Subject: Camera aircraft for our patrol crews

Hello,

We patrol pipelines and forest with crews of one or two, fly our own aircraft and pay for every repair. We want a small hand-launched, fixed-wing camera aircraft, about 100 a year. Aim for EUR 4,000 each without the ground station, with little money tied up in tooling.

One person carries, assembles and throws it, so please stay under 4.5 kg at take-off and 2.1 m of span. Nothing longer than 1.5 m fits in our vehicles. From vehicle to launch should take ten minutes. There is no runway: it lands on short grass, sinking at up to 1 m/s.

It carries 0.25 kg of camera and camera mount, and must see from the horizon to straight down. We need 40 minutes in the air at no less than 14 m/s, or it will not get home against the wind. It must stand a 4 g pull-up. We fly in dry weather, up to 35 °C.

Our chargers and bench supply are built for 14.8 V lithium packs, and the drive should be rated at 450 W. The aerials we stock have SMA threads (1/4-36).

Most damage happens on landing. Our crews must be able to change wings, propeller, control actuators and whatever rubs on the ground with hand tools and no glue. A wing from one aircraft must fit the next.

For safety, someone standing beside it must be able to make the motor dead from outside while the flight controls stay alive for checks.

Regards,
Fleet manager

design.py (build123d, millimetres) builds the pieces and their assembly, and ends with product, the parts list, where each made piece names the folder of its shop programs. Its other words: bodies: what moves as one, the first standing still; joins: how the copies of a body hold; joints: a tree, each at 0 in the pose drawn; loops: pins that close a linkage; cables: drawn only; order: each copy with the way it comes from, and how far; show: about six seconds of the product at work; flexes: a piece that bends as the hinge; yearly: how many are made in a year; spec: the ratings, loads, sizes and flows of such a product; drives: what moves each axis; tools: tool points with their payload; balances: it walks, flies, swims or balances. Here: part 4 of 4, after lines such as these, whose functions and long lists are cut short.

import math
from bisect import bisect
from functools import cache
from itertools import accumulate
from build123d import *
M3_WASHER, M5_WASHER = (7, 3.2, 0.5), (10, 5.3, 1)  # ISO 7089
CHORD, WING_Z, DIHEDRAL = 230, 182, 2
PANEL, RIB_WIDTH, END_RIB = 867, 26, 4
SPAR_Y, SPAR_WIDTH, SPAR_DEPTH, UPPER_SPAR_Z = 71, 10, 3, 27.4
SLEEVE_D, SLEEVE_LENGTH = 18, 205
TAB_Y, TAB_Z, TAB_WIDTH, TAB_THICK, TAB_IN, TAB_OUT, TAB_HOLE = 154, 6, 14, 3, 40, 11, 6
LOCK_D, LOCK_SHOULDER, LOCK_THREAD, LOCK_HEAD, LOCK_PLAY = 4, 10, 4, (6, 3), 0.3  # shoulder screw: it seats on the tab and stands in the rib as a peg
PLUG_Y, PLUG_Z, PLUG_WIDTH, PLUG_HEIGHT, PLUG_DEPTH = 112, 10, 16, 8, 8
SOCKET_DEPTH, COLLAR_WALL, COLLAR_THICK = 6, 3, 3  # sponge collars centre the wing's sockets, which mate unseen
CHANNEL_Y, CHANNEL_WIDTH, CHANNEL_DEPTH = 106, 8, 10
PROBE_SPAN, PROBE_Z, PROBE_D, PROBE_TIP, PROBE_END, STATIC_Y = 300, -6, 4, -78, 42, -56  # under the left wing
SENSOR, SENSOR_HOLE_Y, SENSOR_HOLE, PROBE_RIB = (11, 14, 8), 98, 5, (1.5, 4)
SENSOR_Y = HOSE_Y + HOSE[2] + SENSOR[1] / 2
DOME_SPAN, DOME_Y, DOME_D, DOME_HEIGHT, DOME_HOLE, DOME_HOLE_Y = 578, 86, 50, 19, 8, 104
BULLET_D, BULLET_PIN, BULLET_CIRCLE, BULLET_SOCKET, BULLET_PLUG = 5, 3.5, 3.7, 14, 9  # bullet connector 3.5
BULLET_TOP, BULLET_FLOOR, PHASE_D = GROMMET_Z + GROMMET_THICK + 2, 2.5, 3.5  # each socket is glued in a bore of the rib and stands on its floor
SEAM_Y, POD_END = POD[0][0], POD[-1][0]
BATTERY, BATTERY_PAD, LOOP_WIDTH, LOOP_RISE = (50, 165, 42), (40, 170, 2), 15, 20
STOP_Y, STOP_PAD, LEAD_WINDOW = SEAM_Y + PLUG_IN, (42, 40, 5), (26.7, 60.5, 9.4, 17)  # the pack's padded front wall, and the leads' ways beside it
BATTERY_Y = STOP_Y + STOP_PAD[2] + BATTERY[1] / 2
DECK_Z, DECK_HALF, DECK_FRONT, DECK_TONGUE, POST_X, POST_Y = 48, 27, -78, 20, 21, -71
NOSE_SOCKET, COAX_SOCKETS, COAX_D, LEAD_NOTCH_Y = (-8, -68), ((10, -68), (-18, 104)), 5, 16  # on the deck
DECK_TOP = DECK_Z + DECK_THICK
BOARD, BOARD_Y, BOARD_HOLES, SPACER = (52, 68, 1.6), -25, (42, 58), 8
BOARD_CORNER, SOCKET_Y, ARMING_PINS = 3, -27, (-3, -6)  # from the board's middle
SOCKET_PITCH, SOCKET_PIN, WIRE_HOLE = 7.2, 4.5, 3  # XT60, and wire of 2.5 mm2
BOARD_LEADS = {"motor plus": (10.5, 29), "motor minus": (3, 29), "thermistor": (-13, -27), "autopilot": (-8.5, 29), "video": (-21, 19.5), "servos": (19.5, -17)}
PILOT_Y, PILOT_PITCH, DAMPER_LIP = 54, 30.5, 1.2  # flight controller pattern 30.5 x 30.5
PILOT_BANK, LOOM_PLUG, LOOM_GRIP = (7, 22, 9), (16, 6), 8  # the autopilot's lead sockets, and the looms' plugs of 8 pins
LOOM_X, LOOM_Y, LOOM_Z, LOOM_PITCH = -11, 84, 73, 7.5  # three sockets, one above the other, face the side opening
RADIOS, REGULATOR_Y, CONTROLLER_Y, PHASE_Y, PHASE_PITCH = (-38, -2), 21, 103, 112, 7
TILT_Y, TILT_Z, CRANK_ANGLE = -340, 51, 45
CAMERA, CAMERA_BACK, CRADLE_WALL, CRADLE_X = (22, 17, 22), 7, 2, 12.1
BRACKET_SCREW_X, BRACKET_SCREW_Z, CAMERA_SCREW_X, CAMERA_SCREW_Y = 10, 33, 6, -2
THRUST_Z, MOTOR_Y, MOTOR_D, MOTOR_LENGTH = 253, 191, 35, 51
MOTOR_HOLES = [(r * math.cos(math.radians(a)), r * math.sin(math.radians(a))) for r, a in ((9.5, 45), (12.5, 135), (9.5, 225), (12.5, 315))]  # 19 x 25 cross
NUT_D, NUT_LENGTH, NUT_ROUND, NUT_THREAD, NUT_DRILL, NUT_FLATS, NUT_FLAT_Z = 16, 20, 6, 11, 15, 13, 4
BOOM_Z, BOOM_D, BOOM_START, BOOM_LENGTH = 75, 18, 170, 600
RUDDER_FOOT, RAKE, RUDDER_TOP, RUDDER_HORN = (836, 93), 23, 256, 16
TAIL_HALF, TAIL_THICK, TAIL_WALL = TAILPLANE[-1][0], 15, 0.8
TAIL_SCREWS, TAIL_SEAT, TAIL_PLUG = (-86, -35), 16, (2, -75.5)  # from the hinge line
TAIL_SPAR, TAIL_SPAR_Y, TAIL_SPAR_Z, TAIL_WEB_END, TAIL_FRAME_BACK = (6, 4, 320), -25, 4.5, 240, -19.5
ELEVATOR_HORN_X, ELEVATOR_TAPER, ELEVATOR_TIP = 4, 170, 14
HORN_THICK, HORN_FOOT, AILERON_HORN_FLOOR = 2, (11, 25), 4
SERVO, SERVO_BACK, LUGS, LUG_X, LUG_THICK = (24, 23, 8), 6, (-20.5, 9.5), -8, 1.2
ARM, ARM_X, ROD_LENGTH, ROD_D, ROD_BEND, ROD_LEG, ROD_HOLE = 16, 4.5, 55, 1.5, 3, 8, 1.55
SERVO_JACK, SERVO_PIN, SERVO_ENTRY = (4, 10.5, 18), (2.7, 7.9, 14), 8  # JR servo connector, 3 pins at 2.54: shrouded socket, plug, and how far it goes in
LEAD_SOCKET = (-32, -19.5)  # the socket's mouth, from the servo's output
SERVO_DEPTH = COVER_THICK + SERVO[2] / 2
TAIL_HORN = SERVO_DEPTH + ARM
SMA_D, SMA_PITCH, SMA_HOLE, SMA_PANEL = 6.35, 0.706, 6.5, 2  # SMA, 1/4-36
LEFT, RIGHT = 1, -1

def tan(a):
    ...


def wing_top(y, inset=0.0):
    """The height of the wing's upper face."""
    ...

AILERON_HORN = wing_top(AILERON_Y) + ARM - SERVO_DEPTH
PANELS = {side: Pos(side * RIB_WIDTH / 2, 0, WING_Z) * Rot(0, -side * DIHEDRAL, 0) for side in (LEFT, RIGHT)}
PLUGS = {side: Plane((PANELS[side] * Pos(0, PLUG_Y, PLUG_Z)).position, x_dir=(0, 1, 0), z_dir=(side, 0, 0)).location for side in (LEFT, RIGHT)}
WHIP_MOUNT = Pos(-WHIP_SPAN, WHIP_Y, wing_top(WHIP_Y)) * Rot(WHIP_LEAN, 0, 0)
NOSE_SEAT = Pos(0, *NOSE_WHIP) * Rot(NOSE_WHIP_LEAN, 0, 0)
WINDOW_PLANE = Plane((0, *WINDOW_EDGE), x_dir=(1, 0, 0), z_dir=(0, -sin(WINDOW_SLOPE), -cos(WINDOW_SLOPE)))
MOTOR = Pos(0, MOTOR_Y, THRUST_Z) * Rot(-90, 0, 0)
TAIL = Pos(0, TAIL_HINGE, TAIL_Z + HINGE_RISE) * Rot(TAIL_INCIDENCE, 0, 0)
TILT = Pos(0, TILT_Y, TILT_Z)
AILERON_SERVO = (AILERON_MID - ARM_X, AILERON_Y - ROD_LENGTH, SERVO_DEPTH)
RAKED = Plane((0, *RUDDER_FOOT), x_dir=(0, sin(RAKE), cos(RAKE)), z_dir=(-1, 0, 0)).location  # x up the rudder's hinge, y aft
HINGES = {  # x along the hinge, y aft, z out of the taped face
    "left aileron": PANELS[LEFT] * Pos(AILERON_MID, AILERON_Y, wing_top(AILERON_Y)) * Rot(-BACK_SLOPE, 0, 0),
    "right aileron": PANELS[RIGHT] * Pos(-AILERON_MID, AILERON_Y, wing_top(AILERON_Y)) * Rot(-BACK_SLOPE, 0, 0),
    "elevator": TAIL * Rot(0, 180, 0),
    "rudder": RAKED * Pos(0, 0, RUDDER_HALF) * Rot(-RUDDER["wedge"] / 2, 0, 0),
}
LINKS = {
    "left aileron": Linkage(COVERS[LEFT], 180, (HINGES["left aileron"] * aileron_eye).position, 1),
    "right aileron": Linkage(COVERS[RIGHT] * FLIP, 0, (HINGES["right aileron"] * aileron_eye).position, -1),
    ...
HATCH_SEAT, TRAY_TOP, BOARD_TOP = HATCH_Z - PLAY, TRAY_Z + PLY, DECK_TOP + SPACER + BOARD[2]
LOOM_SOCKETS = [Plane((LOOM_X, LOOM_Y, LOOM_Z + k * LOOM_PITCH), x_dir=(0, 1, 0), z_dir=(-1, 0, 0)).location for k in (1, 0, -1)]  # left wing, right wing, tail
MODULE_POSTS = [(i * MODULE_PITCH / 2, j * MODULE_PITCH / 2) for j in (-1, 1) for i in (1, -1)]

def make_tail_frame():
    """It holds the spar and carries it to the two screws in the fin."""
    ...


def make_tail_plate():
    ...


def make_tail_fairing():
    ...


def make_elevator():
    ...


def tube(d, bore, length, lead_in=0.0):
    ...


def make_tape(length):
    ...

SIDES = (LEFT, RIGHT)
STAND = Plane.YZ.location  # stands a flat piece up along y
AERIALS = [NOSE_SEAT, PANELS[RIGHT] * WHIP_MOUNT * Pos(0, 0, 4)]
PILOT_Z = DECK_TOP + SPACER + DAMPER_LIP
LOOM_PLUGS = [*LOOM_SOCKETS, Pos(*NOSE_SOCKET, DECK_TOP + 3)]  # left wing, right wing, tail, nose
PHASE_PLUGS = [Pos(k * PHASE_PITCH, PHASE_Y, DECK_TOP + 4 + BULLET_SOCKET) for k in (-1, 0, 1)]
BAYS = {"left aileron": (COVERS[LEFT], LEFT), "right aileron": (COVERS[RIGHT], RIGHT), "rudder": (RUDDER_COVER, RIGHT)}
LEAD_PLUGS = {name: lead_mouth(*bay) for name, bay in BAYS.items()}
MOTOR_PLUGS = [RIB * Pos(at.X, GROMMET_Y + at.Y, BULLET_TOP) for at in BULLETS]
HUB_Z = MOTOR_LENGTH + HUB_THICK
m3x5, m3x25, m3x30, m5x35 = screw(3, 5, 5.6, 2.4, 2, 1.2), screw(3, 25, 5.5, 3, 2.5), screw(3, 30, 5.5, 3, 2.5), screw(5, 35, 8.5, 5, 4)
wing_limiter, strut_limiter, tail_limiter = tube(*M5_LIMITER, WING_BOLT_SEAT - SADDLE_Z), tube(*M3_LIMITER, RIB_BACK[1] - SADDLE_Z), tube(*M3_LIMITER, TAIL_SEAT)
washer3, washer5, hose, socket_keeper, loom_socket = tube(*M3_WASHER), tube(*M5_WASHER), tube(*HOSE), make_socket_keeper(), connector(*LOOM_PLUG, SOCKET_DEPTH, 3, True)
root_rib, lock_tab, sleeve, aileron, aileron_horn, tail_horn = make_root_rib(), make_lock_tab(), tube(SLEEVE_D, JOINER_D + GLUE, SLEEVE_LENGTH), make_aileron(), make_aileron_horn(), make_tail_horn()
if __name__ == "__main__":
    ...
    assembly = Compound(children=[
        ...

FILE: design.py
        TAIL * Pos(-TAIL_SPAR[2] / 2, TAIL_SPAR_Y, TAIL_SPAR_Z) * Rot(0, 90, 0) * tube(*TAIL_SPAR, 0.3),  # Tail spar-1
        TAIL * make_tail_frame(),  # Tail frame-1
        TAIL * make_tail_plate(),  # Tail plate-1
        TAIL * make_tail_fairing(),  # Tail fairing-1
        *[TAIL * Pos(0, y, 0) * tail_limiter for y in TAIL_SCREWS],  # Tail limiter
        *[TAIL * Pos(0, y, TAIL_SEAT) * washer3 for y in TAIL_SCREWS],  # Tail washer
        *[TAIL * Pos(0, y, TAIL_SEAT + M3_WASHER[2]) * m3x25 for y in TAIL_SCREWS],  # Tail screw
        HINGES["elevator"] * make_elevator(),  # Elevator-1
        HINGES["elevator"] * make_tape(2 * TAIL_HALF - 10),  # Elevator tape-1
        HINGES["elevator"] * Pos(-ELEVATOR_HORN_X - HORN_THICK / 2, 0, 0) * STAND * tail_horn,  # Tail horn-1
        HINGES["rudder"] * Pos(RUDDER_HORN - HORN_THICK / 2, 0, 0) * STAND * tail_horn,  # Tail horn-2
    ])


# ================================================================ product
def made(name, material, finish, **more):
    return {name: {"folder": name.lower().replace(" ", "_"), "material": material, "finish": finish, **more}}


def bought(name, what, finish=None, **more):
    return {name: {"bought": what, **({"finish": finish} if finish else {}), **more}}


def thread(male, d, pitch, start, end):
    return {"male": male, "d": d, "pitch": pitch, "from": list(start), "to": list(end)}


def copies(name, *numbers):
    return [f"{name}-{k}" for k in numbers]


def four(name, k):
    return copies(name, *range(4 * k - 3, 4 * k + 1))


def way(place, axis="z", sign=1):
    return list(getattr(Plane(place), axis + "_dir") * sign)


def put(names, side=None, travel=30, **more):
    names = [names] if isinstance(names, str) else names
    return {"put": names, **({"from": list(side), "travel": travel} if side else {}), **more}


def group(name, *steps):
    return {"group": name, "steps": list(steps)}


def lead(d, finish, *points, place=Location()):
    """A cable along straight runs, with bends of a little over three diameters."""
    points = [(place * Pos(p)).position for p in points]
    through = [["frame", list(points[0]), list((points[1] - points[0]).normalized())]]
    for a, b, c in zip(points, points[1:], points[2:]):
        before, after = (b - a).normalized(), (c - b).normalized()
        run = max(3.3 * d * tan(before.get_angle(after) / 2), 2)
        through += [["frame", list(b - before * run), list(before)], ["frame", list(b + after * run), list(after)]]
    return {"d": d, "finish": finish, "through": through + [["frame", list(points[-1]), list((points[-1] - points[-2]).normalized())]]}


def cores(*points, place=Location()):
    """A lead of three cores side by side: ground, supply and signal."""
    points, apart = [Vector(p) for p in points], Vector(0.7, 0.7, 0.7)
    first, last = (apart - run * apart.dot(run) for run in ((points[1] - points[0]).normalized(), (points[-1] - points[-2]).normalized()))
    shifts = [first, *[apart] * (len(points) - 2), last]
    return [lead(1, f"{colour} plastic", *[p + shift * k for p, shift in zip(points, shifts)], place=place) for k, colour in enumerate(("brown", "red", "orange"), -1)]


def spot(place, *point):
    return (place * Pos(*point)).position


SLATE, DARK, PALE, BLACK = "#46566e paint", "#353c4a paint", "#b4c3d4 paint", "black plastic"
X, Y, Z = Vector(1, 0, 0), Vector(0, 1, 0), Vector(0, 0, 1)
SERVO_NAME = "slim metal-gear servo 8 mm, 6 V, 0.2 N m rated, 0.4 N m peak, 0.12 s/60 deg, 1.1 A at stall"
MOTOR_NAME = "brushless outrunner motor 35 mm, 14.8 V, 800 rpm/V, 450 W, 45 A peak"
PILOT_NAME = "flight controller 30.5 x 30.5 on four silicone grommets, with gyroscopes, barometer and a servo rail of 10 A, 5 V 2 W"
SERVO_SOCKET, SERVO_PLUG = "shrouded JR servo socket, 3 pins at 2.54 mm, 3 A", "JR servo plug, 3 pins at 2.54 mm, 3 A"
MODULE_THREADS = [thread(False, 2, 0.4, (x, y, 0), (x, y, 4)) for x, y in MODULE_POSTS]
NUMBER = {name: k + 1 for k, name in enumerate(LINKS)}
SURFACES = {
    "left aileron": (["Aileron-1", "Aileron horn-1"], "Aileron tape-1", [-12, 20], AILERON_HORN),
    "right aileron": (["Aileron-2", "Aileron horn-2"], "Aileron tape-2", [-12, 20], AILERON_HORN),
    "elevator": (["Elevator-1", "Tail horn-1"], "Elevator tape-1", [-20, 20], TAIL_HORN),
    "rudder": (["Rudder-1", "Tail horn-2"], "Rudder tape-1", [-25, 25], TAIL_HORN),
    "camera tilt": (["Camera cradle-1", "Camera-1", "Camera screw-1", "Camera screw-2"], None, [0, 90], ARM),
}
AXES = {**HINGES, "elevator": TAIL, "camera tilt": TILT}
UNDER_TAIL = way(TAIL, sign=-1)


def servo_steps(name):
    k, link = NUMBER[name], LINKS[name]
    return group(f"{name} servo", put([f"Servo-{k}", f"Servo output-{k}"]), put(f"Servo arm-{k}", link.axis, 10), put(f"Arm screw-{k}", link.axis, 10))


def seat_servo(name):
    k, top = NUMBER[name], way(LINKS[name].lug_screws[0])
    return [put(copies("Servo insert", 2 * k - 1, 2 * k), top, 10), put(f"@{name} servo", top), put(copies("Servo screw", 2 * k - 1, 2 * k), top, 10)]


def close_bay(name, k):
    """The socket slides into its seat from the open bay; then the servo's plug, and the cover that carries the servo."""
    out, along = Plane(BAYS[name][0]).z_dir * -1, Plane(LEAD_PLUGS[name]).z_dir
    return [put(f"Lead socket-{k}", path=[list(along * (SERVO_JACK[2] + 3)), list(out * 25)]), put(f"Lead plug-{k}", path=[list(along * (SERVO_ENTRY + 2)), list(out * 25)]),
            put(f"@{name} cover", out), put(four("Cover screw", k), out, 10)]


def rod_steps(name):
    k, axis = NUMBER[name], LINKS[name].axis
    return [put(f"Pushrod-{k}", axis, 12), put(copies("Rod keeper", 2 * k - 1, 2 * k), path=[list(-axis * 3.5), list(Plane(LINKS[name].arm).z_dir * 25)])]


def panel_steps(side):
    k, word = (1, "Left") if side == LEFT else (2, "Right")
    name, out, up = f"{word.lower()} aileron", way(PANELS[side], "x", side), way(PANELS[side])
    inward, down = [-v for v in out], [-v for v in up]
    fitting = [group("dome", put("Dome-1"), put("Position receiver-1", down)), put("@dome", up),
               # Probe, hoses and sensor are joined and leak-tested on the bench; the cover comes off again to clear them
               group("probe", put("Probe seat-1"), put(copies("Probe insert", 1, 2), down, 10), put("Airspeed probe-1", Y, 130), put(copies("Probe hose", 1, 2), Y, 15), put("Airspeed sensor-1", Y, 15)),
               put("@probe", down), put("Probe pod-1", down), put(copies("Probe screw", 1, 2), down, 12)] if side == LEFT else [
        group("wing aerial", put("Aerial mount-1"), put("Aerial socket-2", way(AERIALS[1], sign=-1)), put("Aerial nut-2", way(AERIALS[1]), 12)),
        put("@wing aerial", way(AERIALS[1])), put("Wing aerial-1", way(AERIALS[1]), 12)]
    return [
        servo_steps(name),
        group(f"{name} cover", put(f"{word} servo cover-1"), *seat_servo(name)),
        group(name, put(f"Aileron-{k}"), put(f"Aileron horn-{k}", way(HINGES[name], sign=-1), 15)),
        group(f"{name} frame", put(f"Servo frame-{k}"), put(four("Cover insert", k), down, 10)),
        fitting[0],
        group(f"{word.lower()} end rib", put(f"End rib-{k}"), put(copies("Tip insert", 2 * k - 1, 2 * k), out, 10)),
        # Root rib, sleeve, lock tab and plug cure on a master root, a gauge of the centre rib with joiner, pin and socket, so that any panel fits any aircraft
        # The skin is sprung open at its trailing edge, comes on from ahead and is pressed shut on the glued core
        group(f"{word.lower()} panel", put(f"{word} core-1"), put(f"Sleeve rib-{2 * k - 1}", up, 35), put(f"Sleeve rib-{2 * k}", up, 35), put(f"Shear web-{k}", up, 35),
              put(f"Wing spar-{2 * k - 1}", down, 10), put(f"Wing spar-{2 * k}", up, 10), put(f"Hinge spar-{k}", Y, 60), put(f"@{word.lower()} end rib", out, 10), put(f"Root rib-{k}", inward, 10),
              put(f"Joiner sleeve-{k}", X * -side, SLEEVE_LENGTH + 5), put(f"Lock tab-{k}", inward, 45), put(f"Wing plug-{k}", X * -side, 12), put(f"{word} skin-1", -Y, CHORD + 5),
              put(f"{word} tip-1", out), put(copies("Tip screw", 2 * k - 1, 2 * k), out, 60), *fitting[1:], put(f"@{name} frame", down), *close_bay(name, k),
              put(f"@{name}", Y, 60), put(f"Aileron tape-{k}", way(HINGES[name]), 10), *rod_steps(name), put(f"Arm hood-{k}", down)),
    ]


def servo_lead(name):
    """From the plug once round the servo, with slack to lift the cover off."""
    (place, side), (x, y) = BAYS[name], LEAD_SOCKET
    x += SERVO_PIN[2] - SERVO_ENTRY
    points = [(x, y), (x + 4, y), (x + 10, y - 7), (12, y - 7), (12, 14), (-20, 14), (-20, SERVO_BACK)]
    return cores(*[(side * u, v, 0) for u, v in points], place=place)


def wing_leads(side):
    place, socket = PANELS[side], side * (AILERON_SERVO[0] + LEAD_SOCKET[0] - SERVO_JACK[2])
    start = lambda dy, z: [(side * PLUG_DEPTH, PLUG_Y + dy, PLUG_Z), (side * 14, PLUG_Y + dy, PLUG_Z), (side * 26, CHANNEL_Y + dy / 2, z)]
    servo = cores(*start(-4, SERVO_DEPTH), (socket, CHANNEL_Y - 1, SERVO_DEPTH), place=place)
    if side == LEFT:
        puck = wing_top(DOME_Y) + 11
        sensor = cores(*start(4, 7), (PROBE_SPAN, CHANNEL_Y + 2, 7), (PROBE_SPAN, SENSOR_HOLE_Y, 7), (PROBE_SPAN, SENSOR_HOLE_Y, PROBE_Z), (PROBE_SPAN, SENSOR_Y + SENSOR[1] / 2, PROBE_Z), place=place)
        return [*servo, *sensor, lead(1.5, BLACK, *start(0, 7), (DOME_SPAN - 25, CHANNEL_Y, 7), (DOME_SPAN - 12, DOME_HOLE_Y, 7), (DOME_SPAN, DOME_HOLE_Y, 7), (DOME_SPAN, DOME_HOLE_Y, puck), (DOME_SPAN, DOME_Y + 12, puck), place=place)]
    foot = spot(WHIP_MOUNT, 0, 0, -21)
    return [*servo, lead(1.5, "brown plastic", *start(2, foot.Z), (foot.X, CHANNEL_Y + 1, foot.Z), foot, spot(WHIP_MOUNT, 0, 0, -5), place=place)]


PILOT_TOP, CONTROLLER_TOP, REGULATOR_TOP, PLUG_TOP, UNDER_DECK = PILOT_Z + PILOT_BANK[2], DECK_TOP + 8, DECK_TOP + 9, BOARD_TOP + 20, DECK_Z - 6
LOOMS = [spot(place, 0, 0, LOOM_GRIP) for place in LOOM_PLUGS]
LOOM_TURN, LOOM_BACKS = LOOM_X - LOOM_GRIP - 10, [spot(place, 0, 0, -SOCKET_DEPTH) for place in LOOM_SOCKETS]
NOTCH_X = 3 - DECK_HALF
ROOT = spot(PLUGS[LEFT], 0, 0, -SOCKET_DEPTH)
FLANK = 30.5  # leads pass the battery at this distance from the middle


def off_board(name, z):
    x, y = BOARD_LEADS[name]
    return [(x, BOARD_Y + y, BOARD_TOP), (x, BOARD_Y + y, z)]


def nose_run(side, z, low):
    """Through a window of the nose frame, then low beside the battery, where fingers leave it alone."""
    x = side * LEAD_WINDOW[0]
    return [(x, SEAM_Y - 6, z), (x, SEAM_Y + 5, z), (side * FLANK, SEAM_Y + 15, z - 4), (side * FLANK, -215, low), (side * FLANK, -112, low)]


def boom_run(x):
    """From the tail's plug behind the side cover, past the motor controller's sockets and down the boom."""
    plug = LOOMS[2] + (0, 2 * x, 0)
    return [plug, (x - 26, plug.Y, plug.Z), (x - 24, 110, 69), (x - 11, 127, 73), (x - 7, 140, BOOM_Z), (x, 156, BOOM_Z), (x, 786, BOOM_Z), (x, 786, 97)]


def phase_wires(k, out):
    """From a plug on the controller up the pylon to a socket in the rib, and from the plug there to the motor."""
    start, socket, plug = spot(PHASE_PLUGS[k], 0, 0, BULLET_PLUG), spot(MOTOR_PLUGS[k], 0, 0, -BULLET_SOCKET), spot(MOTOR_PLUGS[k], 0, 0, BULLET_PLUG)
    x, base = 3.6 * (k - 1), Vector(out, MOTOR_Y + 3.5, THRUST_Z - math.sqrt((MOTOR_D / 2) ** 2 - out ** 2))
    return [lead(PHASE_D, "black rubber", start, start + Z * 5, (x, PHASE_Y, 97), (x, PHASE_Y, 127), (socket.X, socket.Y, 163), socket),
            lead(PHASE_D, "black rubber", plug, plug + Z * 8.5, base + (out / 2.5, -6, -9), base)]


def camera_lead():
    """It hangs free from the camera's back to above the servo."""
    plug = LOOMS[3] - (5, 0, 0)
    cable = lead(1.5, BLACK, (-8, TILT_Y + 28, 69), (-8, TILT_Y + 38, 69), *nose_run(RIGHT, 65, 38), (-FLANK, -84, 67), (-22, plug.Y, 68), (plug.X, plug.Y, 68), plug)
    return {**cable, "through": [["camera tilt", [-4, TILT_Y + CAMERA_BACK, TILT_Z], [0, 1, 0]], *cable["through"]]}


product = {
    "name": "Hand-launched camera aircraft",
    "yearly": 100,
    "pieces": {
        **made("Left shell", "ABS", DARK), **made("Right shell", "ABS", DARK),
        **made("Front bulkhead", "plywood", "plywood"), **made("Rear bulkhead", "plywood", "plywood"),
        **made("Boom socket", "PA12", "white plastic"), **made("Side frame", "PA12", BLACK), **made("Side cover", "PA12", DARK), **made("Probe pod", "PA12", SLATE),
        **made("Hatch rail", "plywood", "plywood"), **made("Battery tray", "plywood", "plywood"), **made("Deck", "aluminium 5052-H32", "aluminium"),
        **made("Belly frame", "PA12", "white plastic"), **made("Tail skid", "PA12", BLACK), **made("Socket stand", "PA12", BLACK), **made("Socket keeper", "PA12", BLACK), **made("Probe seat", "PA12", SLATE),
        **made("Hatch", "PA12", SLATE), **made("Skid", "PA12", "grey plastic"), **made("Pylon", "PA12", DARK), **made("Pylon cap", "PA12", "#c9a274 paint"),
        **made("Nose frame", "PA12", BLACK), **made("Nose", "PA12", SLATE), **made("Window", "PETG", "clear"),
        **made("Camera bracket", "PA12", BLACK), **made("Camera cradle", "aluminium 5052-H32", "aluminium"), **made("Power board", "FR4", "green plastic"),
        **made("Centre rib", "PA12", "#2b3a52 paint"), **made("Left core", "foam", "white plastic"), **made("Right core", "foam", "white plastic"),
        **made("Left skin", "PET", SLATE, flexible=True), **made("Right skin", "PET", SLATE, flexible=True), **made("Wing spar", "spruce", "spruce"), **made("Root rib", "plywood", SLATE),
        **made("Shear web", "spruce", "spruce"), **made("Sleeve rib", "plywood", "plywood"), **made("Hinge spar", "spruce", SLATE),
        **made("Wing collar", "foam", "black rubber"),
        **made("Lock tab", "aluminium 6061-T6", "aluminium", threads=[thread(False, 3, 0.5, (-TAB_HOLE, 0, TAB_THICK), (-TAB_HOLE, 0, 0))]),
        **made("End rib", "PA12", SLATE), **made("Left tip", "PA12", SLATE), **made("Right tip", "PA12", SLATE), **made("Dome", "PA12", BLACK), **made("Aerial mount", "PA12", SLATE),
        **made("Aileron", "cedar", SLATE), **made("Aileron horn", "phenolic laminate", "dark grey plastic"), **made("Tail horn", "phenolic laminate", "dark grey plastic"),
        **made("Left servo cover", "PA12", DARK), **made("Right servo cover", "PA12", DARK), **made("Arm hood", "PA12", DARK),
        **made("Servo frame", "PA12", "white plastic"), **made("Tail frame", "PA12", "white plastic"), **made("Motor grommet", "rubber EPDM", "black rubber"),
        **made("Pushrod", "stainless spring steel 301", "stainless steel"),
        **made("Motor mount", "aluminium 6061-T6", "black paint"),
        **made("Fin", "PA12", DARK), **made("Rudder", "cedar", DARK), **made("Left tailplane", "PA12", PALE), **made("Right tailplane", "PA12", PALE),
        **made("Tail plate", "PA12", PALE), **made("Tail fairing", "PA12", PALE), **made("Elevator", "cedar", PALE),
        **bought("Boom", "carbon tube 18 x 16 x 600, cut with a V notch across each end", "#23262c plastic", material="carbon fibre", grams=50),
        **bought("Tail spar", "carbon tube 6 x 4 x 320", BLACK, material="carbon fibre", grams=8),
        **bought("Joiner", "carbon tube 16 x 13 x 426", BLACK, material="carbon fibre", grams=45),
        **bought("Joiner sleeve", "glass-epoxy joiner sleeve 18 x 16.1 x 205", BLACK, material="glass fibre", grams=18),
        **bought("Locating pin", "stainless incidence pin 4 x 56, pointed at both ends", "stainless steel", material="stainless steel", grams=5),
        **bought("Tilt pin", "ISO2338 3x6"), **bought("Magnet", "MAGNET 6x3"),
        **bought("Aileron tape", "glass-fibre hinge tape 18 x 436", SLATE, material="PET", grams=1.5, flexible=True),
        **bought("Elevator tape", "glass-fibre hinge tape 18 x 550", PALE, material="PET", grams=2, flexible=True),
        **bought("Rudder tape", "glass-fibre hinge tape 18 x 160", DARK, material="PET", grams=0.6, flexible=True),
        **bought("Servo", SERVO_NAME, BLACK, grams=11),
        **bought("Servo output", SERVO_NAME, "brass", grams=1, threads=[thread(False, 2, 0.4, (ARM_X, 0, 0), (ARM_X - 5, 0, 0))]),
        **bought("Servo arm", "splined servo arm 16 mm", "white plastic", material="PA6-GF30", grams=0.4),
        **bought("Rod keeper", "toothed push-on retaining washer 1.5 x 6 x 0.25", "blackened steel", material="spring steel", grams=0.05),
        **bought("Motor stator", MOTOR_NAME, "#23262c paint", material="aluminium", grams=92, threads=[thread(False, 3, 0.5, (x, y, 0), (x, y, 6)) for x, y in MOTOR_HOLES]),
        **bought("Motor bell", MOTOR_NAME, "#8e9ac0 paint", material="steel", grams=72, threads=[thread(True, 6, 1, (0, 0, MOTOR_LENGTH + 23), (0, 0, HUB_Z - 2))]),
        **bought("Bearing outer ring", "BEARING 685"), **bought("Bearing inner ring", "BEARING 685"),
        **bought("Shaft shim", "shim washer 5 x 6.8 x 0.5", "brass", material="brass", grams=0.07), **bought("Shaft clip", "DIN6799 4"),
        **bought("Propeller", "two-blade beech pusher propeller 12 x 6 inch, left-hand", "#c08a3e paint", material="beech", grams=20),
        **bought("Propeller washer", "propeller washer 6.2 x 22 x 2", "aluminium", material="aluminium", grams=2),
        **bought("Propeller nut", "domed propeller nut M6", "aluminium", material="aluminium", grams=8, threads=[thread(False, 6, 1, (0, 0, 0), (0, 0, NUT_THREAD))]),
        **bought("Battery", "lithium polymer battery pack 4S 14.8 V 8000 mAh 25C with protection and thermistor", "#2450a0 plastic", grams=780),
        **bought("Battery pad", "self-adhesive non-slip pad 40 x 170 x 2", "black rubber", material="foam", grams=5),
        **bought("Stop pad", "self-adhesive EVA foam pad 42 x 40 x 5", "black rubber", material="foam", grams=1),
        **bought("Skid cushion", "EVA foam tape 26 x 5, adhesive on both faces, 276 long", "black rubber", material="foam", grams=4),
        **bought("Skid hook tape", "self-adhesive hook tape 25 x 1.5, 276 long", "black fabric", material="fabric", grams=3),
        **bought("Skid loop tape", "loop tape 25 x 1.5, 276 long", "black fabric", material="fabric", grams=3),
        **bought("Battery loop", "webbing lifting loop 15 mm", "red fabric", material="fabric", grams=2),
        **bought("Battery strap", "hook-and-loop battery strap 20 mm", "black fabric", material="fabric", grams=4),
        **bought("Battery socket", "XT60 board socket, 60 A", "yellow plastic", grams=4), **bought("Arming socket", "XT90 right-angle board socket, 90 A", "yellow plastic", grams=8),
        **bought("Battery plug", "XT60 plug, 60 A", "yellow plastic", grams=4), **bought("Arming plug", "XT90 anti-spark arming plug (loop key, main switch), 90 A", "red plastic", grams=12),
        **bought("Wing socket", "flanged wing root socket for floating mounts, 8 contacts 5 A and 1 coax", "green plastic", grams=2), **bought("Wing plug", "wing root plug, 8 contacts 5 A and 1 coax", "green plastic", grams=2),
        **bought("Tail socket", SERVO_SOCKET, BLACK, grams=0.8), **bought("Tail plug", SERVO_PLUG, BLACK, grams=0.4),
        **bought("Lead socket", SERVO_SOCKET, BLACK, grams=0.8), **bought("Lead plug", SERVO_PLUG, BLACK, grams=0.4),
        **bought("Motor socket", "sleeved bullet socket 3.5 mm, 50 A", BLACK, grams=0.8), **bought("Motor plug", "sleeved bullet plug 3.5 mm, 50 A", BLACK, grams=0.7),
        **bought("Nose socket", "keyed socket, 8 pins, 3 A", "white plastic", grams=0.6), **bought("Loom plug", "keyed plug, 8 pins, 3 A", "white plastic", grams=0.6),
        **bought("Loom socket", "keyed socket, 8 pins, 3 A", "white plastic", grams=0.6),
        **bought("Coax socket", "MCX panel socket", "brass", material="brass", grams=1), **bought("Coax plug", "MCX plug", "brass", material="brass", grams=1),
        **bought("Servo regulator", "switching servo regulator module, 14.8 V to 6 V, 8 A, 12 A peak", "#2450a0 plastic", grams=12),
        **bought("Autopilot", PILOT_NAME, "#30343c plastic", grams=18), **bought("Damper", PILOT_NAME, "black rubber", material="silicone", grams=0.1),
        **bought("Motor controller", "brushless motor controller 50 A, 4S, on a tapped aluminium base, with three bullet sockets", "#a02020 plastic", grams=45, threads=MODULE_THREADS),
        **bought("Control radio", "control and telemetry radio module, 5 V 1 W", "aluminium", grams=20, threads=MODULE_THREADS),
        **bought("Video transmitter", "video transmitter module in an aluminium case, 7 to 26 V, 3 W, with a current-limited 5 V camera outlet", "aluminium", grams=24, threads=MODULE_THREADS),
        **bought("Airspeed sensor", "differential airspeed sensor module, analogue, 5 V", BLACK, grams=3),
        **bought("Airspeed probe", "pitot-static tube 4 x 120 with two hose nipples", "aluminium", material="aluminium", grams=4),
        **bought("Probe hose", "silicone hose 2 x 3, 28 long", "white plastic", material="silicone", grams=0.13),
        **bought("Position receiver", "satellite position receiver with patch antenna and compass, CAN bus, 5 V", "white plastic", grams=12),
        **bought("Camera", "video camera 22 mm with M12 lens, 5 V 1 W", BLACK, grams=30, threads=[thread(False, 2, 0.4, (s * CAMERA_SCREW_X, CAMERA_SCREW_Y, -CAMERA[2] / 2), (s * CAMERA_SCREW_X, CAMERA_SCREW_Y, 4 - CAMERA[2] / 2)) for s in SIDES]),
        **bought("Aerial socket", "SMA bulkhead socket", "brass", material="brass", grams=3, threads=[thread(True, SMA_D, SMA_PITCH, (0, 0, 9), (0, 0, -SMA_PANEL))]),
        **bought("Aerial nut", "SMA panel nut 1/4-36", "brass", material="brass", grams=0.4, threads=[thread(False, SMA_D, SMA_PITCH, (0, 0, 0), (0, 0, 2))]),
        **bought("Nose aerial", "whip antenna 178 mm, SMA", BLACK, grams=18, threads=[thread(False, SMA_D, SMA_PITCH, (0, 0, 0), (0, 0, 6))]),
        **bought("Wing aerial", "whip antenna 112 mm, SMA", BLACK, grams=9, threads=[thread(False, SMA_D, SMA_PITCH, (0, 0, 0), (0, 0, 6))]),
        **bought("Deck post", "hexagon spacer M3 x 20", "aluminium", material="aluminium", grams=1.2, threads=[thread(False, 3, 0.5, (0, 0, 0), (0, 0, DECK_Z - TRAY_TOP))]),
        **bought("Board spacer", "hexagon spacer M3 x 8", "aluminium", material="aluminium", grams=0.5, threads=[thread(False, 3, 0.5, (0, 0, 0), (0, 0, SPACER))]),
        **{name: {"bought": "ISO7380 M3x6"} for name in ("Board screw", "Nose screw", "Bracket screw")}, **bought("Spacer screw", "ISO7045 M3x5"),
        **{name: {"bought": "ISO7380 M3x8"} for name in ("Post screw", "Deck screw", "Autopilot screw")},
        **bought("Cover screw", "ISO7045 M2x4"), **bought("Cover insert", "INSERT M2x3"),
        **{name: {"bought": "INSERT M3x4"} for name in ("Nose insert", "Bracket insert", "Tip insert")},
        **{name: {"bought": "INSERT M2x3"} for name in ("Skid insert", "Tail skid insert", "Stand insert", "Keeper insert", "Probe insert")},
        **{name: {"bought": "ISO7045 M2x5"} for name in ("Radio screw", "Controller screw", "Stand screw")},
        **bought("Keeper screw", "ISO7045 M2x4"), **bought("Probe screw", "ISO7045 M2x4"), **bought("Tail skid screw", "ISO7045 M2x6"), **bought("Skid screw", "ISO7045 M2x8"),
        **bought("Wing insert", "headed heat-set insert M5 x 8", "brass", material="brass", grams=0.8, threads=[thread(False, 5, 0.8, (0, 0, 0), (0, 0, -8))]),
        **bought("Strut insert", "headed heat-set insert M3 x 6", "brass", material="brass", grams=0.35, threads=[thread(False, 3, 0.5, (0, 0, 0), (0, 0, -6))]),
        **bought("Tail insert", "headed heat-set insert M3 x 6", "brass", material="brass", grams=0.35, threads=[thread(False, 3, 0.5, (0, 0, 0), (0, 0, -6))]),
        **bought("Wing limiter", "anodised spacer sleeve 8 x 5.3 x 25", "aluminium", material="aluminium", grams=1.9),
        **bought("Strut limiter", "anodised spacer sleeve 4.5 x 3.2 x 21", "aluminium", material="aluminium", grams=0.45),
        **bought("Tail limiter", "anodised spacer sleeve 4.5 x 3.2 x 16", "aluminium", material="aluminium", grams=0.35),
        **bought("Lock screw", "shoulder screw 4 x 10, M3, with a nylon locking patch", "stainless steel", material="stainless steel", grams=1.8,
                 threads=[thread(True, 3, 0.5, (0, 0, -LOCK_SHOULDER), (0, 0, -LOCK_SHOULDER - LOCK_THREAD))]),
        **bought("Wing bolt", "ISO4762 M5x35"), **bought("Wing washer", "ISO7089 M5"), **bought("Tail screw", "ISO4762 M3x25"), **bought("Tail washer", "ISO7089 M3"),
        **bought("Motor screw", "ISO4762 M3x8"), **bought("Tip screw", "ISO4762 M3x8"), **bought("Strut bolt", "ISO4762 M3x30"),
        **bought("Side screw", "ISO7045 M2x5"), **bought("Side insert", "INSERT M2x3"),
        **bought("Camera screw", "ISO7045 M2x5"), **bought("Arm screw", "ISO7045 M2x5"), **bought("Servo screw", "ISO7045 M2x4"), **bought("Servo insert", "INSERT M2x3"),
    },
    "bodies": {
        "frame": [],
        "propeller": ["Motor bell-1", "Bearing inner ring-1", "Bearing inner ring-2", "Shaft shim-1", "Shaft clip-1", "Propeller-1", "Propeller washer-1", "Propeller nut-1"],
        **{name: SURFACES[name][0] for name in LINKS},
        **{f"{name} servo": [f"Servo output-{k}", f"Servo arm-{k}", f"Arm screw-{k}"] for name, k in NUMBER.items()},
        **{f"{name} rod": [f"Pushrod-{k}", *copies("Rod keeper", 2 * k - 1, 2 * k)] for name, k in NUMBER.items()},
    },
    "joins": [
        # Every bond is made on bare, keyed faces: painted pieces are masked at their seams, lands, slots and hinge-tape strips
        *[[a, b, "glue"] for a, others in {
            "Left shell-1": ["Right shell-1", "Front bulkhead-1", "Rear bulkhead-1", "Boom socket-1", "Battery tray-1", "Hatch rail-1", "Nose frame-1", "Belly frame-1", "Skid hook tape-1", "Pylon-1"],
            "Right shell-1": ["Front bulkhead-1", "Rear bulkhead-1", "Boom socket-1", "Side frame-1", "Battery tray-1", "Hatch rail-2", "Nose frame-1", "Belly frame-1", "Skid hook tape-1", "Pylon-1"],
            "Pylon-1": ["Front bulkhead-1", "Rear bulkhead-1", "Pylon cap-1"],
            "Boom-1": ["Boom socket-1", "Fin-1"], "Boom socket-1": ["Front bulkhead-1", "Rear bulkhead-1"],
            "Front bulkhead-1": ["Battery tray-1", "Hatch rail-1", "Hatch rail-2"], "Nose frame-1": ["Battery tray-1", "Hatch rail-1", "Hatch rail-2", "Stop pad-1"],
            "Hatch rail-1": copies("Magnet", 1, 2), "Hatch rail-2": copies("Magnet", 3, 4), "Hatch-1": copies("Magnet", 5, 6, 7, 8),
            "Deck-1": ["Nose socket-1", *copies("Coax socket", 1, 2), "Servo regulator-1"],  # the regulator on heat-conducting tape
            "Socket stand-1": copies("Loom socket", 1, 2, 3), "Skid-1": ["Skid cushion-1"], "Skid cushion-1": ["Skid loop tape-1"],
            "Battery tray-1": ["Battery pad-1", "Belly frame-1", *copies("Deck post", 1, 2)], "Battery-1": ["Battery loop-1"],
            "Nose-1": ["Window-1"], "Camera bracket-1": copies("Tilt pin", 1, 2),
            "Centre rib-1": ["Joiner-1", "Locating pin-1", "Wing collar-1", "Wing collar-2", *copies("Wing limiter", 1, 2), *four("Strut limiter", 1), *copies("Motor socket", 1, 2, 3)],
            **{f"Wing collar-{k}": [f"Wing socket-{k}"] for k in (1, 2)}, "Probe seat-1": ["Airspeed probe-1", "Airspeed sensor-1"],
            **{f"Wing spar-{2 * k - i}": [f"Root rib-{k}", f"End rib-{k}", f"Shear web-{k}", *copies("Sleeve rib", 2 * k - 1, 2 * k)] for k in (1, 2) for i in (1, 0)},
            **{f"Joiner sleeve-{k}": [f"Root rib-{k}", *copies("Sleeve rib", 2 * k - 1, 2 * k)] for k in (1, 2)},
            "Left core-1": ["Left skin-1", "Wing spar-1", "Wing spar-2", "Root rib-1", "Joiner sleeve-1", "Lock tab-1", "End rib-1", "Servo frame-1", "Shear web-1", *copies("Sleeve rib", 1, 2), "Hinge spar-1", "Lead socket-1"],
            "Right core-1": ["Right skin-1", "Wing spar-3", "Wing spar-4", "Root rib-2", "Joiner sleeve-2", "Lock tab-2", "End rib-2", "Servo frame-2", "Aerial mount-1", "Shear web-2", *copies("Sleeve rib", 3, 4), "Hinge spar-2", "Lead socket-2"],
            "Left skin-1": ["Wing spar-1", "Wing spar-2", "Hinge spar-1", "Dome-1", "Probe seat-1", "Aileron tape-1"],
            "Right skin-1": ["Wing spar-3", "Wing spar-4", "Hinge spar-2", "Aerial mount-1", "Aileron tape-2"],
            "Root rib-1": ["Wing plug-1", "Lock tab-1"], "Root rib-2": ["Wing plug-2", "Lock tab-2"], "Dome-1": ["Position receiver-1"],
            "Aileron-1": ["Aileron horn-1", "Aileron tape-1"], "Aileron-2": ["Aileron horn-2", "Aileron tape-2"],
            "Left servo cover-1": ["Arm hood-1"], "Right servo cover-1": ["Arm hood-2"], "Right servo cover-2": ["Arm hood-3"],
            "Servo frame-1": ["Lead socket-1"], "Servo frame-2": ["Lead socket-2"],
            "Fin-1": ["Lead socket-3", "Rudder tape-1", "Tail socket-1"], "Rudder-1": ["Tail horn-2", "Rudder tape-1"],
            **{half: ["Tail spar-1", "Tail frame-1", "Elevator tape-1"] for half in ("Left tailplane-1", "Right tailplane-1")}, "Tail frame-1": ["Tail spar-1", *copies("Tail limiter", 1, 2)],
            "Elevator-1": ["Tail horn-1", "Elevator tape-1"],
        }.items() for b in others],
        *[[f"Magnet-{k}", f"Magnet-{k + 4}", "magnet"] for k in (1, 2, 3, 4)],
        # The knurled inserts are melted in, not pressed
        *[[f"{name}-{k}", host, "press"] for name, host in (("Wing insert", "Pylon-1"), ("Nose insert", "Nose frame-1"), ("Bracket insert", "Nose frame-1"), ("Tail insert", "Fin-1"), ("Side insert", "Side frame-1"),
                                                           ("Skid insert", "Belly frame-1"), ("Tail skid insert", "Fin-1"), ("Stand insert", "Socket stand-1"), ("Probe insert", "Probe seat-1")) for k in (1, 2)],
        *[[insert, "Centre rib-1", "press"] for insert in four("Keeper insert", 1)],
        *[[insert, "Pylon-1", "press"] for insert in four("Strut insert", 1)],
        *[[f"Tip insert-{2 * k - i}", f"End rib-{k}", "press"] for k in (1, 2) for i in (1, 0)],
        *[[f"Servo insert-{2 * k - i}", host, "press"] for k, host in enumerate(("Left servo cover-1", "Right servo cover-1", "Tail plate-1", "Right servo cover-2", "Camera bracket-1"), 1) for i in (1, 0)],
        *[[insert, host, "press"] for k, host in enumerate(("Servo frame-1", "Servo frame-2", "Fin-1", "Tail frame-1"), 1) for insert in four("Cover insert", k)],
        *[[f"{name}-{k}", host, "press"] for name, host in (("Bearing outer ring", "Motor stator-1"), ("Bearing inner ring", "Motor bell-1")) for k in (1, 2)],
        *[[f"Servo arm-{k}", f"Servo output-{k}", "press"] for k in NUMBER.values()],  # a spline under a screw, drawn round
        *[[f"Rod keeper-{k}", f"Pushrod-{(k + 1) // 2}", "press"] for k in range(1, 11)],  # three sprung teeth bite the wire, drawn as a cone
        ["Motor grommet-1", "Centre rib-1", "press"], *[[f"Motor socket-{k}", "Motor grommet-1", "press"] for k in (1, 2, 3)],
        *[[hose, end, "press"] for hose in copies("Probe hose", 1, 2) for end in ("Airspeed probe-1", "Airspeed sensor-1")],
        ["Battery socket-1", "Power board-1", "solder"], ["Arming socket-1", "Power board-1", "solder"],
        # Plugs are held by their sprung contacts and are pulled out by hand
        *[[f"{name} plug-{k}", f"{name} socket-{k}", "press"] for name, count in (("Battery", 1), ("Arming", 1), ("Motor", 3), ("Lead", 3), ("Tail", 1), ("Loom", 3), ("Coax", 2)) for k in range(1, count + 1)],
        *[[f"Motor plug-{k + 3}", "Motor controller-1", "press"] for k in (1, 2, 3)], ["Loom plug-4", "Nose socket-1", "press"],
        # The straps close by hook and loop and press the pack onto its pad
        *[[f"Battery strap-{k}", held, "tie"] for k in (1, 2) for held in ("Battery-1", "Battery tray-1")],
        # The propeller's nut, the wing, strut and tail bolts, and the screws of motor, skids, tips, keepers, servo arms, camera, modules and boards take thread locker, which has no join here
        # Motor controller and radios lie on heat-conducting paste
        # Hook and loop grip each other above the belly skid, which has no join here either: in the model its screws hold it
        ["Shaft clip-1", "Motor bell-1", "snap"],
    ],
    "joints": [
        {"name": "propeller", "type": "hinge", "on": "frame", "moves": "propeller", "at": list(MOTOR.position), "axis": [0, 1, 0]},
        *[{"name": name, "type": "hinge", "on": "frame", "moves": name, "at": list(AXES[name].position), "axis": way(AXES[name], "x"), "range": travel, **({"flexes": tape} if tape else {})}
          for name, (_, tape, travel, _) in SURFACES.items()],
        # Servo arms and pushrods have no range of their own: they only swing as far as their surface's range asks, 45 degrees to each side at most
        *[{"name": f"{name} servo", "type": "hinge", "on": "frame", "moves": f"{name} servo", "at": list(link.case.position), "axis": list(link.axis)} for name, link in LINKS.items()],
        *[{"name": f"{name} rod", "type": "hinge", "on": f"{name} servo", "moves": f"{name} rod", "at": list(link.tip), "axis": list(link.axis)} for name, link in LINKS.items()],
    ],
    "loops": [{"between": [f"{name} rod", name], "at": list(link.eye), "axis": list(link.axis)} for name, link in LINKS.items()],
    "drives": [
        {"joint": "propeller", "by": ["Motor stator-1", "Motor bell-1"], "rated": 0.36, "peak": 0.53, "speed": 57000},
        # Torque and speed through each linkage are those at its middle position
        *[{"joint": name, "by": [f"Servo-{k}", f"Servo output-{k}"], "rated": round(0.2 * SURFACES[name][3] / ARM, 2), "peak": round(0.4 * SURFACES[name][3] / ARM, 2),
           "speed": round(500 * ARM / SURFACES[name][3])} for name, k in NUMBER.items()],
    ],
    "tools": [{"on": "Camera-1", "at": [0, TILT_Y + CAMERA_BACK - CAMERA[1] - 9, TILT_Z], "payload_kg": 0.25}],
    "balances": True,  # it flies; on the ground it lies on its two skids and one wing tip
    # Supply: the 4S pack gives 14.8 V and 49 A peak through the battery plug (XT60, 60 A) to the power board, where four rails part.
    # Drive rail, 14.8 V 45 A, behind the arming plug (XT90), the 60 A fuse and the shunt: paired wires -> motor controller (50 A) -> bullet plugs (50 A) -> three phase wires -> bullet plugs -> motor.
    #   The arming plug is pulled from outside, at the pod's right side; that stops motor and video and leaves the controls alive.
    # Servo rail, 6 V 8 A, from the battery through its own 5 A fuse (2.8 A at most) and the servo regulator: two wires of 0.75 mm2 to the autopilot's servo rail, then to five servos (1.1 A each at stall).
    #   The aileron leads pass their loom plugs and the wing plugs, the tail leads their loom plug, the boom and the tail plug, the tilt lead the nose socket.
    # Control rail, 5 V 1 A, from the battery through its own fuse and converter: autopilot, control radio, position receiver and airspeed sensor.
    # Payload rail, 14.8 V 0.3 A, behind the arming plug and its own 1 A fuse: the video transmitter, whose current-limited 5 V outlet feeds the camera.
    #   A short in either leaves the control rail alone, and the transmitter stays cold until the aircraft is armed.
    # Inputs of the autopilot: current, voltage and pack temperature from the power board; control radio; and over the left wing plug, the airspeed sensor and the dome's position receiver with the only compass.
    # Two hoses take the probe's total and static pressure to the airspeed sensor.
    # Every lead that leaves the deck ends in a plug: those of the nose under the hatch, those of the wing, the motor and the tail behind the side cover. Unplugged, deck, centre rib and nose come off freely.
    # Grey and black leads are sheathed bundles, and the small plugs between the deck's own modules are drawn as the leads' ends
    # The servos have their own position sensors; the motor has no encoder and no brake.
    "cables": [
        *[lead(3.5, finish, (x, BATTERY_Y + BATTERY[1] / 2, 55), (x, -78, 55), (x, -78, 95), (x, BOARD_Y + SOCKET_Y, 95), (x, BOARD_Y + SOCKET_Y, PLUG_TOP))
          for x, finish in ((SOCKET_PITCH / 2, "red rubber"), (-SOCKET_PITCH / 2, "black rubber"))],
        lead(1.5, "white plastic", (-13, BATTERY_Y + BATTERY[1] / 2, 63), (-13, -82, 63), (-13, -82, 79), *off_board("thermistor", 79)[::-1]),
        *[lead(3.5, finish, *off_board(name, 80), (x, 22, 80), (x, CONTROLLER_Y - 19, 80), (x, CONTROLLER_Y - 19, CONTROLLER_TOP))
          for name, finish, x in (("motor plus", "red rubber", 10), ("motor minus", "black rubber", 6.4))],
        *phase_wires(0, -9), *phase_wires(1, 14), *phase_wires(2, 9),

        lead(2, "grey plastic", *off_board("autopilot", 77), (-6, PILOT_Y - 15.5, 77), (-6, PILOT_Y - 15.5, PILOT_TOP)),
        *[core for x, finish in ((1, "red plastic"), (-1, "black plastic")) for core in (
            lead(2, finish, *[(u + x, y, z) for u, y, z in off_board("servos", 72)], (19.5 + x, -4, 72), (14 + x, 4, 72), (14 + x, REGULATOR_Y - 6, 72), (14 + x, REGULATOR_Y - 6, REGULATOR_TOP)),
            lead(2, finish, (x, REGULATOR_Y + 3, REGULATOR_TOP), (x, REGULATOR_Y + 3, 75), (x, PILOT_Y - 15.5, 75), (x, PILOT_Y - 15.5, PILOT_TOP)))],
        *cores((15.5, PILOT_Y + 8, PILOT_TOP), (15.5, PILOT_Y + 8, 75), (19, 88, 68), (19, 88, DECK_TOP + 4), (13.5, 88, DECK_TOP + 4)),
        # Three flat leads join the loom sockets to the autopilot
        lead(1.5, "grey plastic", LOOM_BACKS[0], (1.5, LOOM_Y, LOOM_BACKS[0].Z), (1.5, 73, LOOM_BACKS[0].Z), (-4, PILOT_Y + 14, LOOM_BACKS[0].Z), (-4, PILOT_Y + 14, PILOT_TOP)),
        lead(1.5, "grey plastic", LOOM_BACKS[1], (1.5, LOOM_Y, LOOM_Z), (1.5, PILOT_Y + 15.5, LOOM_Z + 1), (1.5, PILOT_Y + 15.5, PILOT_TOP)),
        lead(1.5, "grey plastic", LOOM_BACKS[2], (1.5, LOOM_Y, LOOM_BACKS[2].Z), (1.5, PILOT_Y + 19, LOOM_BACKS[2].Z)),
        *[lead(3, "grey plastic", plug, (LOOM_TURN, LOOM_Y, plug.Z), (LOOM_TURN, rise, plug.Z), (-side * 3, rise, 89), (-side * 3, rise, 135), (-side * 3.3, y, 163), (-side * 3.3, y, ROOT.Z), (side * ROOT.X, y, ROOT.Z))
          for side, plug, rise, y in ((LEFT, LOOMS[0], 64, PLUG_Y - 1), (RIGHT, LOOMS[1], 60, PLUG_Y + 3))],
        lead(1.5, "brown plastic", (-8, RADIOS[1] + 16, UNDER_DECK), (-8, 56, UNDER_DECK), (*COAX_SOCKETS[1], UNDER_DECK - 1.5), (*COAX_SOCKETS[1], DECK_Z - 2)),
        lead(1.5, "brown plastic", (*COAX_SOCKETS[1], DECK_TOP + 9), (*COAX_SOCKETS[1], 80), (0, 100, 92), (0, 100, 135), (0, PLUG_Y - 4.5, 168), (0, PLUG_Y - 4.5, ROOT.Z), (-ROOT.X, PLUG_Y - 4.5, ROOT.Z)),
        lead(1.5, "grey plastic", (-15.5, PILOT_Y - 9.5, PILOT_TOP), (-15.5, PILOT_Y - 9.5, 75), (NOTCH_X, LEAD_NOTCH_Y + 5, 75), (NOTCH_X, LEAD_NOTCH_Y + 5, 36), (NOTCH_X, RADIOS[0] + 8, 36), (-14, RADIOS[0] + 8, UNDER_DECK)),
        lead(1.5, "red plastic", *off_board("video", 72), (NOTCH_X, LEAD_NOTCH_Y - 5, 72), (NOTCH_X, LEAD_NOTCH_Y - 5, UNDER_DECK), (-14, LEAD_NOTCH_Y - 5, UNDER_DECK)),
        lead(1.5, "brown plastic", spot(NOSE_SEAT, 0, 0, -9), spot(NOSE_SEAT, 0, 0, -15), (17, SEAM_Y - 15, 75), *nose_run(LEFT, 65, 35),
             (FLANK, -86, 66), (20, COAX_SOCKETS[0][1], 68), (*COAX_SOCKETS[0], 68), (*COAX_SOCKETS[0], DECK_TOP + 9)),
        lead(1.5, "brown plastic", (*COAX_SOCKETS[0], DECK_Z - 2), (*COAX_SOCKETS[0], UNDER_DECK - 1.5), (COAX_SOCKETS[0][0], RADIOS[0] - 16, UNDER_DECK - 1.5)),
        camera_lead(),
        *cores(spot(LINKS["camera tilt"].case, -17, -17, 0), spot(LINKS["camera tilt"].case, -17, -24, 0), spot(LINKS["camera tilt"].case, -17, -24, 11), *nose_run(RIGHT, 61, 34),
               (-FLANK, -79, 65), (-20, NOSE_SOCKET[1], 72), (NOSE_SOCKET[0] + 2, NOSE_SOCKET[1], 72), LOOMS[3] + (2, 0, 0)),
        lead(1.5, BLACK, (NOSE_SOCKET[0] + 4, NOSE_SOCKET[1], DECK_Z - 1), (NOSE_SOCKET[0] + 4, NOSE_SOCKET[1], 33), (-4, RADIOS[1] - 10, 33), (-4, RADIOS[1] - 10, DECK_Z - 9)),
        *cores((NOSE_SOCKET[0] - 4, NOSE_SOCKET[1], DECK_Z - 1), (NOSE_SOCKET[0] - 4, NOSE_SOCKET[1], 37), (-18, -56, 32), (NOTCH_X + 2, LEAD_NOTCH_Y, 32), (NOTCH_X + 1, LEAD_NOTCH_Y, 72),
               (-9.5, PILOT_Y - 15.5, 73), (-9.5, PILOT_Y - 15.5, PILOT_TOP)),
        *cores(*boom_run(1.6), spot(RAKED, -5, -70, 3.5), spot(RAKED, 81, -70, 3.5), spot(LEAD_PLUGS["rudder"], 0, 0, -SERVO_JACK[2] - 11), spot(LEAD_PLUGS["rudder"], 0, 0, -SERVO_JACK[2])),
        *cores(*boom_run(-1.6), spot(RAKED, -12, -86, 2.5), spot(RAKED, 110, -86, 1.5), spot(TAIL, *TAIL_PLUG, -SERVO_JACK[2] - 12), spot(TAIL, *TAIL_PLUG, -SERVO_JACK[2])),
        *[core for name in BAYS for core in servo_lead(name)],
        # The elevator's lead lies once round its bay, with slack to plug it in by hand before the tailplane is set down
        *cores((-20, SERVO_BACK - ROD_LENGTH, SERVO_DEPTH), (-20, -41, SERVO_DEPTH), (20, -41, SERVO_DEPTH), (20, TAIL_PLUG[1], 9), (*TAIL_PLUG, 11), (*TAIL_PLUG, SERVO_PIN[2] - SERVO_ENTRY), place=TAIL),
        *wing_leads(LEFT), *wing_leads(RIGHT),
    ],
    "order": [
        # The pod's frame locates itself by slots and tabs and is glued in the open; the shells close over it, against the nose frame's shoulder
        put("Boom socket-1"), put("Boom-1", Y, 95), put(["Front bulkhead-1", "Rear bulkhead-1"], Z, 20),
        group("belly frame", put("Belly frame-1"), put(copies("Skid insert", 1, 2), Z, 10)),
        group("tray", put("Battery tray-1"), put(copies("Deck post", 1, 2), Z), put(copies("Post screw", 1, 2), -Z, 10), put("Battery pad-1", Z), put("@belly frame", -Z)), put("@tray", -Y, 20),
        put(copies("Battery strap", 1, 2), in_place="threaded"),  # they lie open until the pack is in, drawn closed
        put(copies("Hatch rail", 1, 2), -Y, 10), put(four("Magnet", 1), Z, 10),
        group("nose frame", put("Nose frame-1"), put("Nose insert-1", X, 10), put("Nose insert-2", -X, 10), put(copies("Bracket insert", 1, 2), -Y, 20), put("Stop pad-1", Y, 10)), put("@nose frame", -Y),
        group("side frame", put("Side frame-1"), put(copies("Side insert", 1, 2), -X, 10)), group("right shell", put("Right shell-1"), put("@side frame", X, 50)),
        put("Left shell-1", X, 60), put("@right shell", -X, 60), put("Skid hook tape-1", -Z),
        group("belly skid", put("Skid-1"), put("Skid cushion-1", Z), put("Skid loop tape-1", Z)), put("@belly skid", -Z), put(copies("Skid screw", 1, 2), -Z, 12),
        group("pylon", put("Pylon-1"), put([*copies("Wing insert", 1, 2), *four("Strut insert", 1)], Z, 12)), put("@pylon", Z, 50), put("Pylon cap-1", (0, -1, 0.2), 50),
        servo_steps("rudder"), group("rudder cover", put("Right servo cover-2"), *seat_servo("rudder")),
        group("rudder", put("Rudder-1"), put("Tail horn-2", way(HINGES["rudder"], sign=-1), 15)),
        group("fin", put("Fin-1"), put(copies("Tail insert", 1, 2), way(TAIL), 12), put("Tail socket-1", way(TAIL), 22), put(four("Cover insert", 3), X, 10),
              put(copies("Tail skid insert", 1, 2), -Z, 10), put("Tail skid-1", -Z), put(copies("Tail skid screw", 1, 2), -Z, 12), *close_bay("rudder", 3), put("@rudder", Y, 60),
              put("Rudder tape-1", way(HINGES["rudder"]), 10), *rod_steps("rudder"), put("Arm hood-3", X)),
        put("@fin", Y, 90),
        group("socket stand", put("Socket stand-1"), put(copies("Stand insert", 1, 2), -Z, 10), put(copies("Loom socket", 1, 2, 3), -X, 10)),
        group("deck", put("Deck-1"), put(["Control radio-1", "Video transmitter-1"], -Z), put(copies("Radio screw", *range(1, 9)), Z, 10),
              put("Motor controller-1", Z), put(four("Controller screw", 1), -Z, 10), put("@socket stand", Z), put(copies("Stand screw", 1, 2), -Z, 10),
              put(copies("Board spacer", *range(1, 9)), Z, 10), put(copies("Spacer screw", *range(1, 9)), -Z, 10),
              put("Power board-1", Z), put(["Autopilot-1", *four("Damper", 1)], Z), put(["Battery socket-1", "Arming socket-1"], Z), put([*four("Board screw", 1), *four("Autopilot screw", 1)], Z, 12),
              put(["Servo regulator-1", "Nose socket-1", *copies("Coax socket", 1, 2)], Z)),
        # The two sockets are soldered into the board before it is screwed down
        put("@deck", path=[[0, -5, 0], [0, 0, 3], [0, -165, 0], [0, 0, 90]]), put(copies("Deck screw", 1, 2), Z, 10),
        servo_steps("camera tilt"), group("camera", put("Camera cradle-1"), put("Camera-1", -Y), put(copies("Camera screw", 1, 2), -Z, 10)),
        group("camera mount", put("Camera bracket-1"), *seat_servo("camera tilt"), put("@camera", -Y, 40), put("Tilt pin-1", X, 10), put("Tilt pin-2", -X, 10), *rod_steps("camera tilt")),
        put("@camera mount", -Y), put(copies("Bracket screw", 1, 2), -Y, 80),
        group("nose", put("Nose-1"), put("Aerial socket-1", way(NOSE_SEAT, sign=-1), 15), put("Aerial nut-1", way(NOSE_SEAT), 12), put("Window-1", WINDOW_PLANE.z_dir)),
        put("@nose", -Y, 120), put("Nose screw-1", X, 10), put("Nose screw-2", -X, 10), put("Nose aerial-1", way(NOSE_SEAT), 12), put(["Loom plug-4", "Coax plug-1"], Z, 70),
        group("motor", put("Motor stator-1"), put(["Bearing outer ring-1", "Bearing inner ring-1"], -Y, 10), put(["Bearing outer ring-2", "Bearing inner ring-2"], Y, 10),
              put("Motor bell-1", Y, 50), put("Shaft shim-1", -Y, 10), put("Shaft clip-1", -X, 10)),
        # The phase wires are led down through the sockets' floors before their lower plugs are soldered on
        group("centre rib", put("Centre rib-1"), put([*copies("Wing limiter", 1, 2), *four("Strut limiter", 1)], -Z),
              *[step for k, out in ((1, X), (2, -X)) for step in (
                  put([*copies("Keeper insert", 2 * k - 1, 2 * k), f"Wing collar-{k}"], out, 10), put(f"Wing socket-{k}", out, 10), put(f"Socket keeper-{k}", out, 10), put(copies("Keeper screw", 2 * k - 1, 2 * k), out, 10))],
              put("Joiner-1", X, 240), put("Locating pin-1", X, 45), put("Motor grommet-1", Z, 12), put(copies("Motor socket", 1, 2, 3), Z, 18)),
        put("@centre rib", Z), put(copies("Wing washer", 1, 2), Z), put(copies("Wing bolt", 1, 2), Z, 55), put("Motor mount-1", Z), put(four("Strut bolt", 1), Z, 35),
        put("@motor", Y), put(four("Motor screw", 1), -Y, 20), put(copies("Motor plug", 1, 2, 3), path=[[0, 0, 14], [0, -12, 0], [0, 0, 60]]),
        # The rib's leads hang down the pylon. The loom plugs go in last, straight in through the side opening, with a finger's room at both their ends
        put(copies("Motor plug", 4, 5, 6), path=[[0, 0, 8], [-60, 0, 0]]), put("Coax plug-2", path=[[0, 0, 9], [-40, 0, 0]]),
        *[put(plug, -X, 40) for plug in copies("Loom plug", 1, 2, 3)],
        put("Side cover-1", -X), put(copies("Side screw", 1, 2), -X, 10),
        *panel_steps(LEFT), put("@left panel", X, 210), put("Lock screw-1", way(PANELS[LEFT])),
        *panel_steps(RIGHT), put("@right panel", -X, 210), put("Lock screw-2", way(PANELS[RIGHT])),
        servo_steps("elevator"), group("tail plate", put("Tail plate-1"), *seat_servo("elevator")),
        group("elevator", put("Elevator-1"), put("Tail horn-1", way(TAIL), 15)),
        group("tailplane", put("Tail frame-1"), put([*four("Cover insert", 4), *copies("Tail limiter", 1, 2)], UNDER_TAIL, 20), put("Tail spar-1", X, 200), put("Left tailplane-1", X, 170), put("Right tailplane-1", -X, 170),
              put("@tail plate", UNDER_TAIL), put(four("Cover screw", 4), UNDER_TAIL, 10), put("@elevator", way(TAIL, "y"), 50), put("Elevator tape-1", UNDER_TAIL, 10), *rod_steps("elevator")),
        put("Tail plug-1", way(TAIL), 12), put("@tailplane", way(TAIL)), put("Tail fairing-1", way(TAIL)), put(copies("Tail washer", 1, 2), way(TAIL), 20), put(copies("Tail screw", 1, 2), way(TAIL), 40),
        group("battery", put("Battery-1"), put("Battery loop-1", Z, 45)), put("@battery", Z, 90), put("Battery plug-1", Z, 50),
        group("hatch", put("Hatch-1"), put(copies("Magnet", 5, 6, 7, 8), -Z, 10)), put("@hatch", Z, 45),
        put("Propeller-1", Y), put("Propeller washer-1", Y, 15), put("Propeller nut-1", Y, 15), put("Arming plug-1", -X, 40),
    ],
    "show": [
        {"move": {"left aileron": 20, "right aileron": -12, "rudder": 25}, "seconds": 0.8},
        {"move": {"left aileron": -12, "right aileron": 20, "rudder": -25}, "seconds": 0.9},
        {"move": {"left aileron": 0, "right aileron": 0, "rudder": 0, "elevator": -20}, "seconds": 0.7},
        {"move": {"elevator": 20, "propeller": 720}, "seconds": 1, "steady": True},
        {"move": {"elevator": 0, "camera tilt": 90, "propeller": 2520}, "seconds": 1.5, "steady": True},
        {"move": {"left aileron": 12, "right aileron": -8, "rudder": 10, "camera tilt": 30, "propeller": 4320}, "seconds": 1.5, "steady": True},
    ],
    "spec": {
        "grams": 4000, "size": [1900, None, None], "volts": 14.8, "watts": 450,  # take-off mass, estimated
        "loads": [  # a pull-up at 4 g: each panel's lift less its own weight, the tail's download with full elevator, and full thrust
            *[{"on": core, "newtons": 42, "way": [0, 0, 1], "at": list(spot(PANELS[side], side * 0.45 * PANEL, SPAR_Y, 15))} for side, core in ((LEFT, "Left core-1"), (RIGHT, "Right core-1"))],
            *[{"on": half, "newtons": 12, "way": [0, 0, -1], "at": list(spot(TAIL, side * 120, TAIL_SPAR_Y, 8))} for side, half in ((LEFT, "Left tailplane-1"), (RIGHT, "Right tailplane-1"))],
            {"on": "Propeller-1", "newtons": 22, "way": [0, -1, 0], "at": list(spot(MOTOR, 0, 0, HUB_Z))},
        ],
    },
}
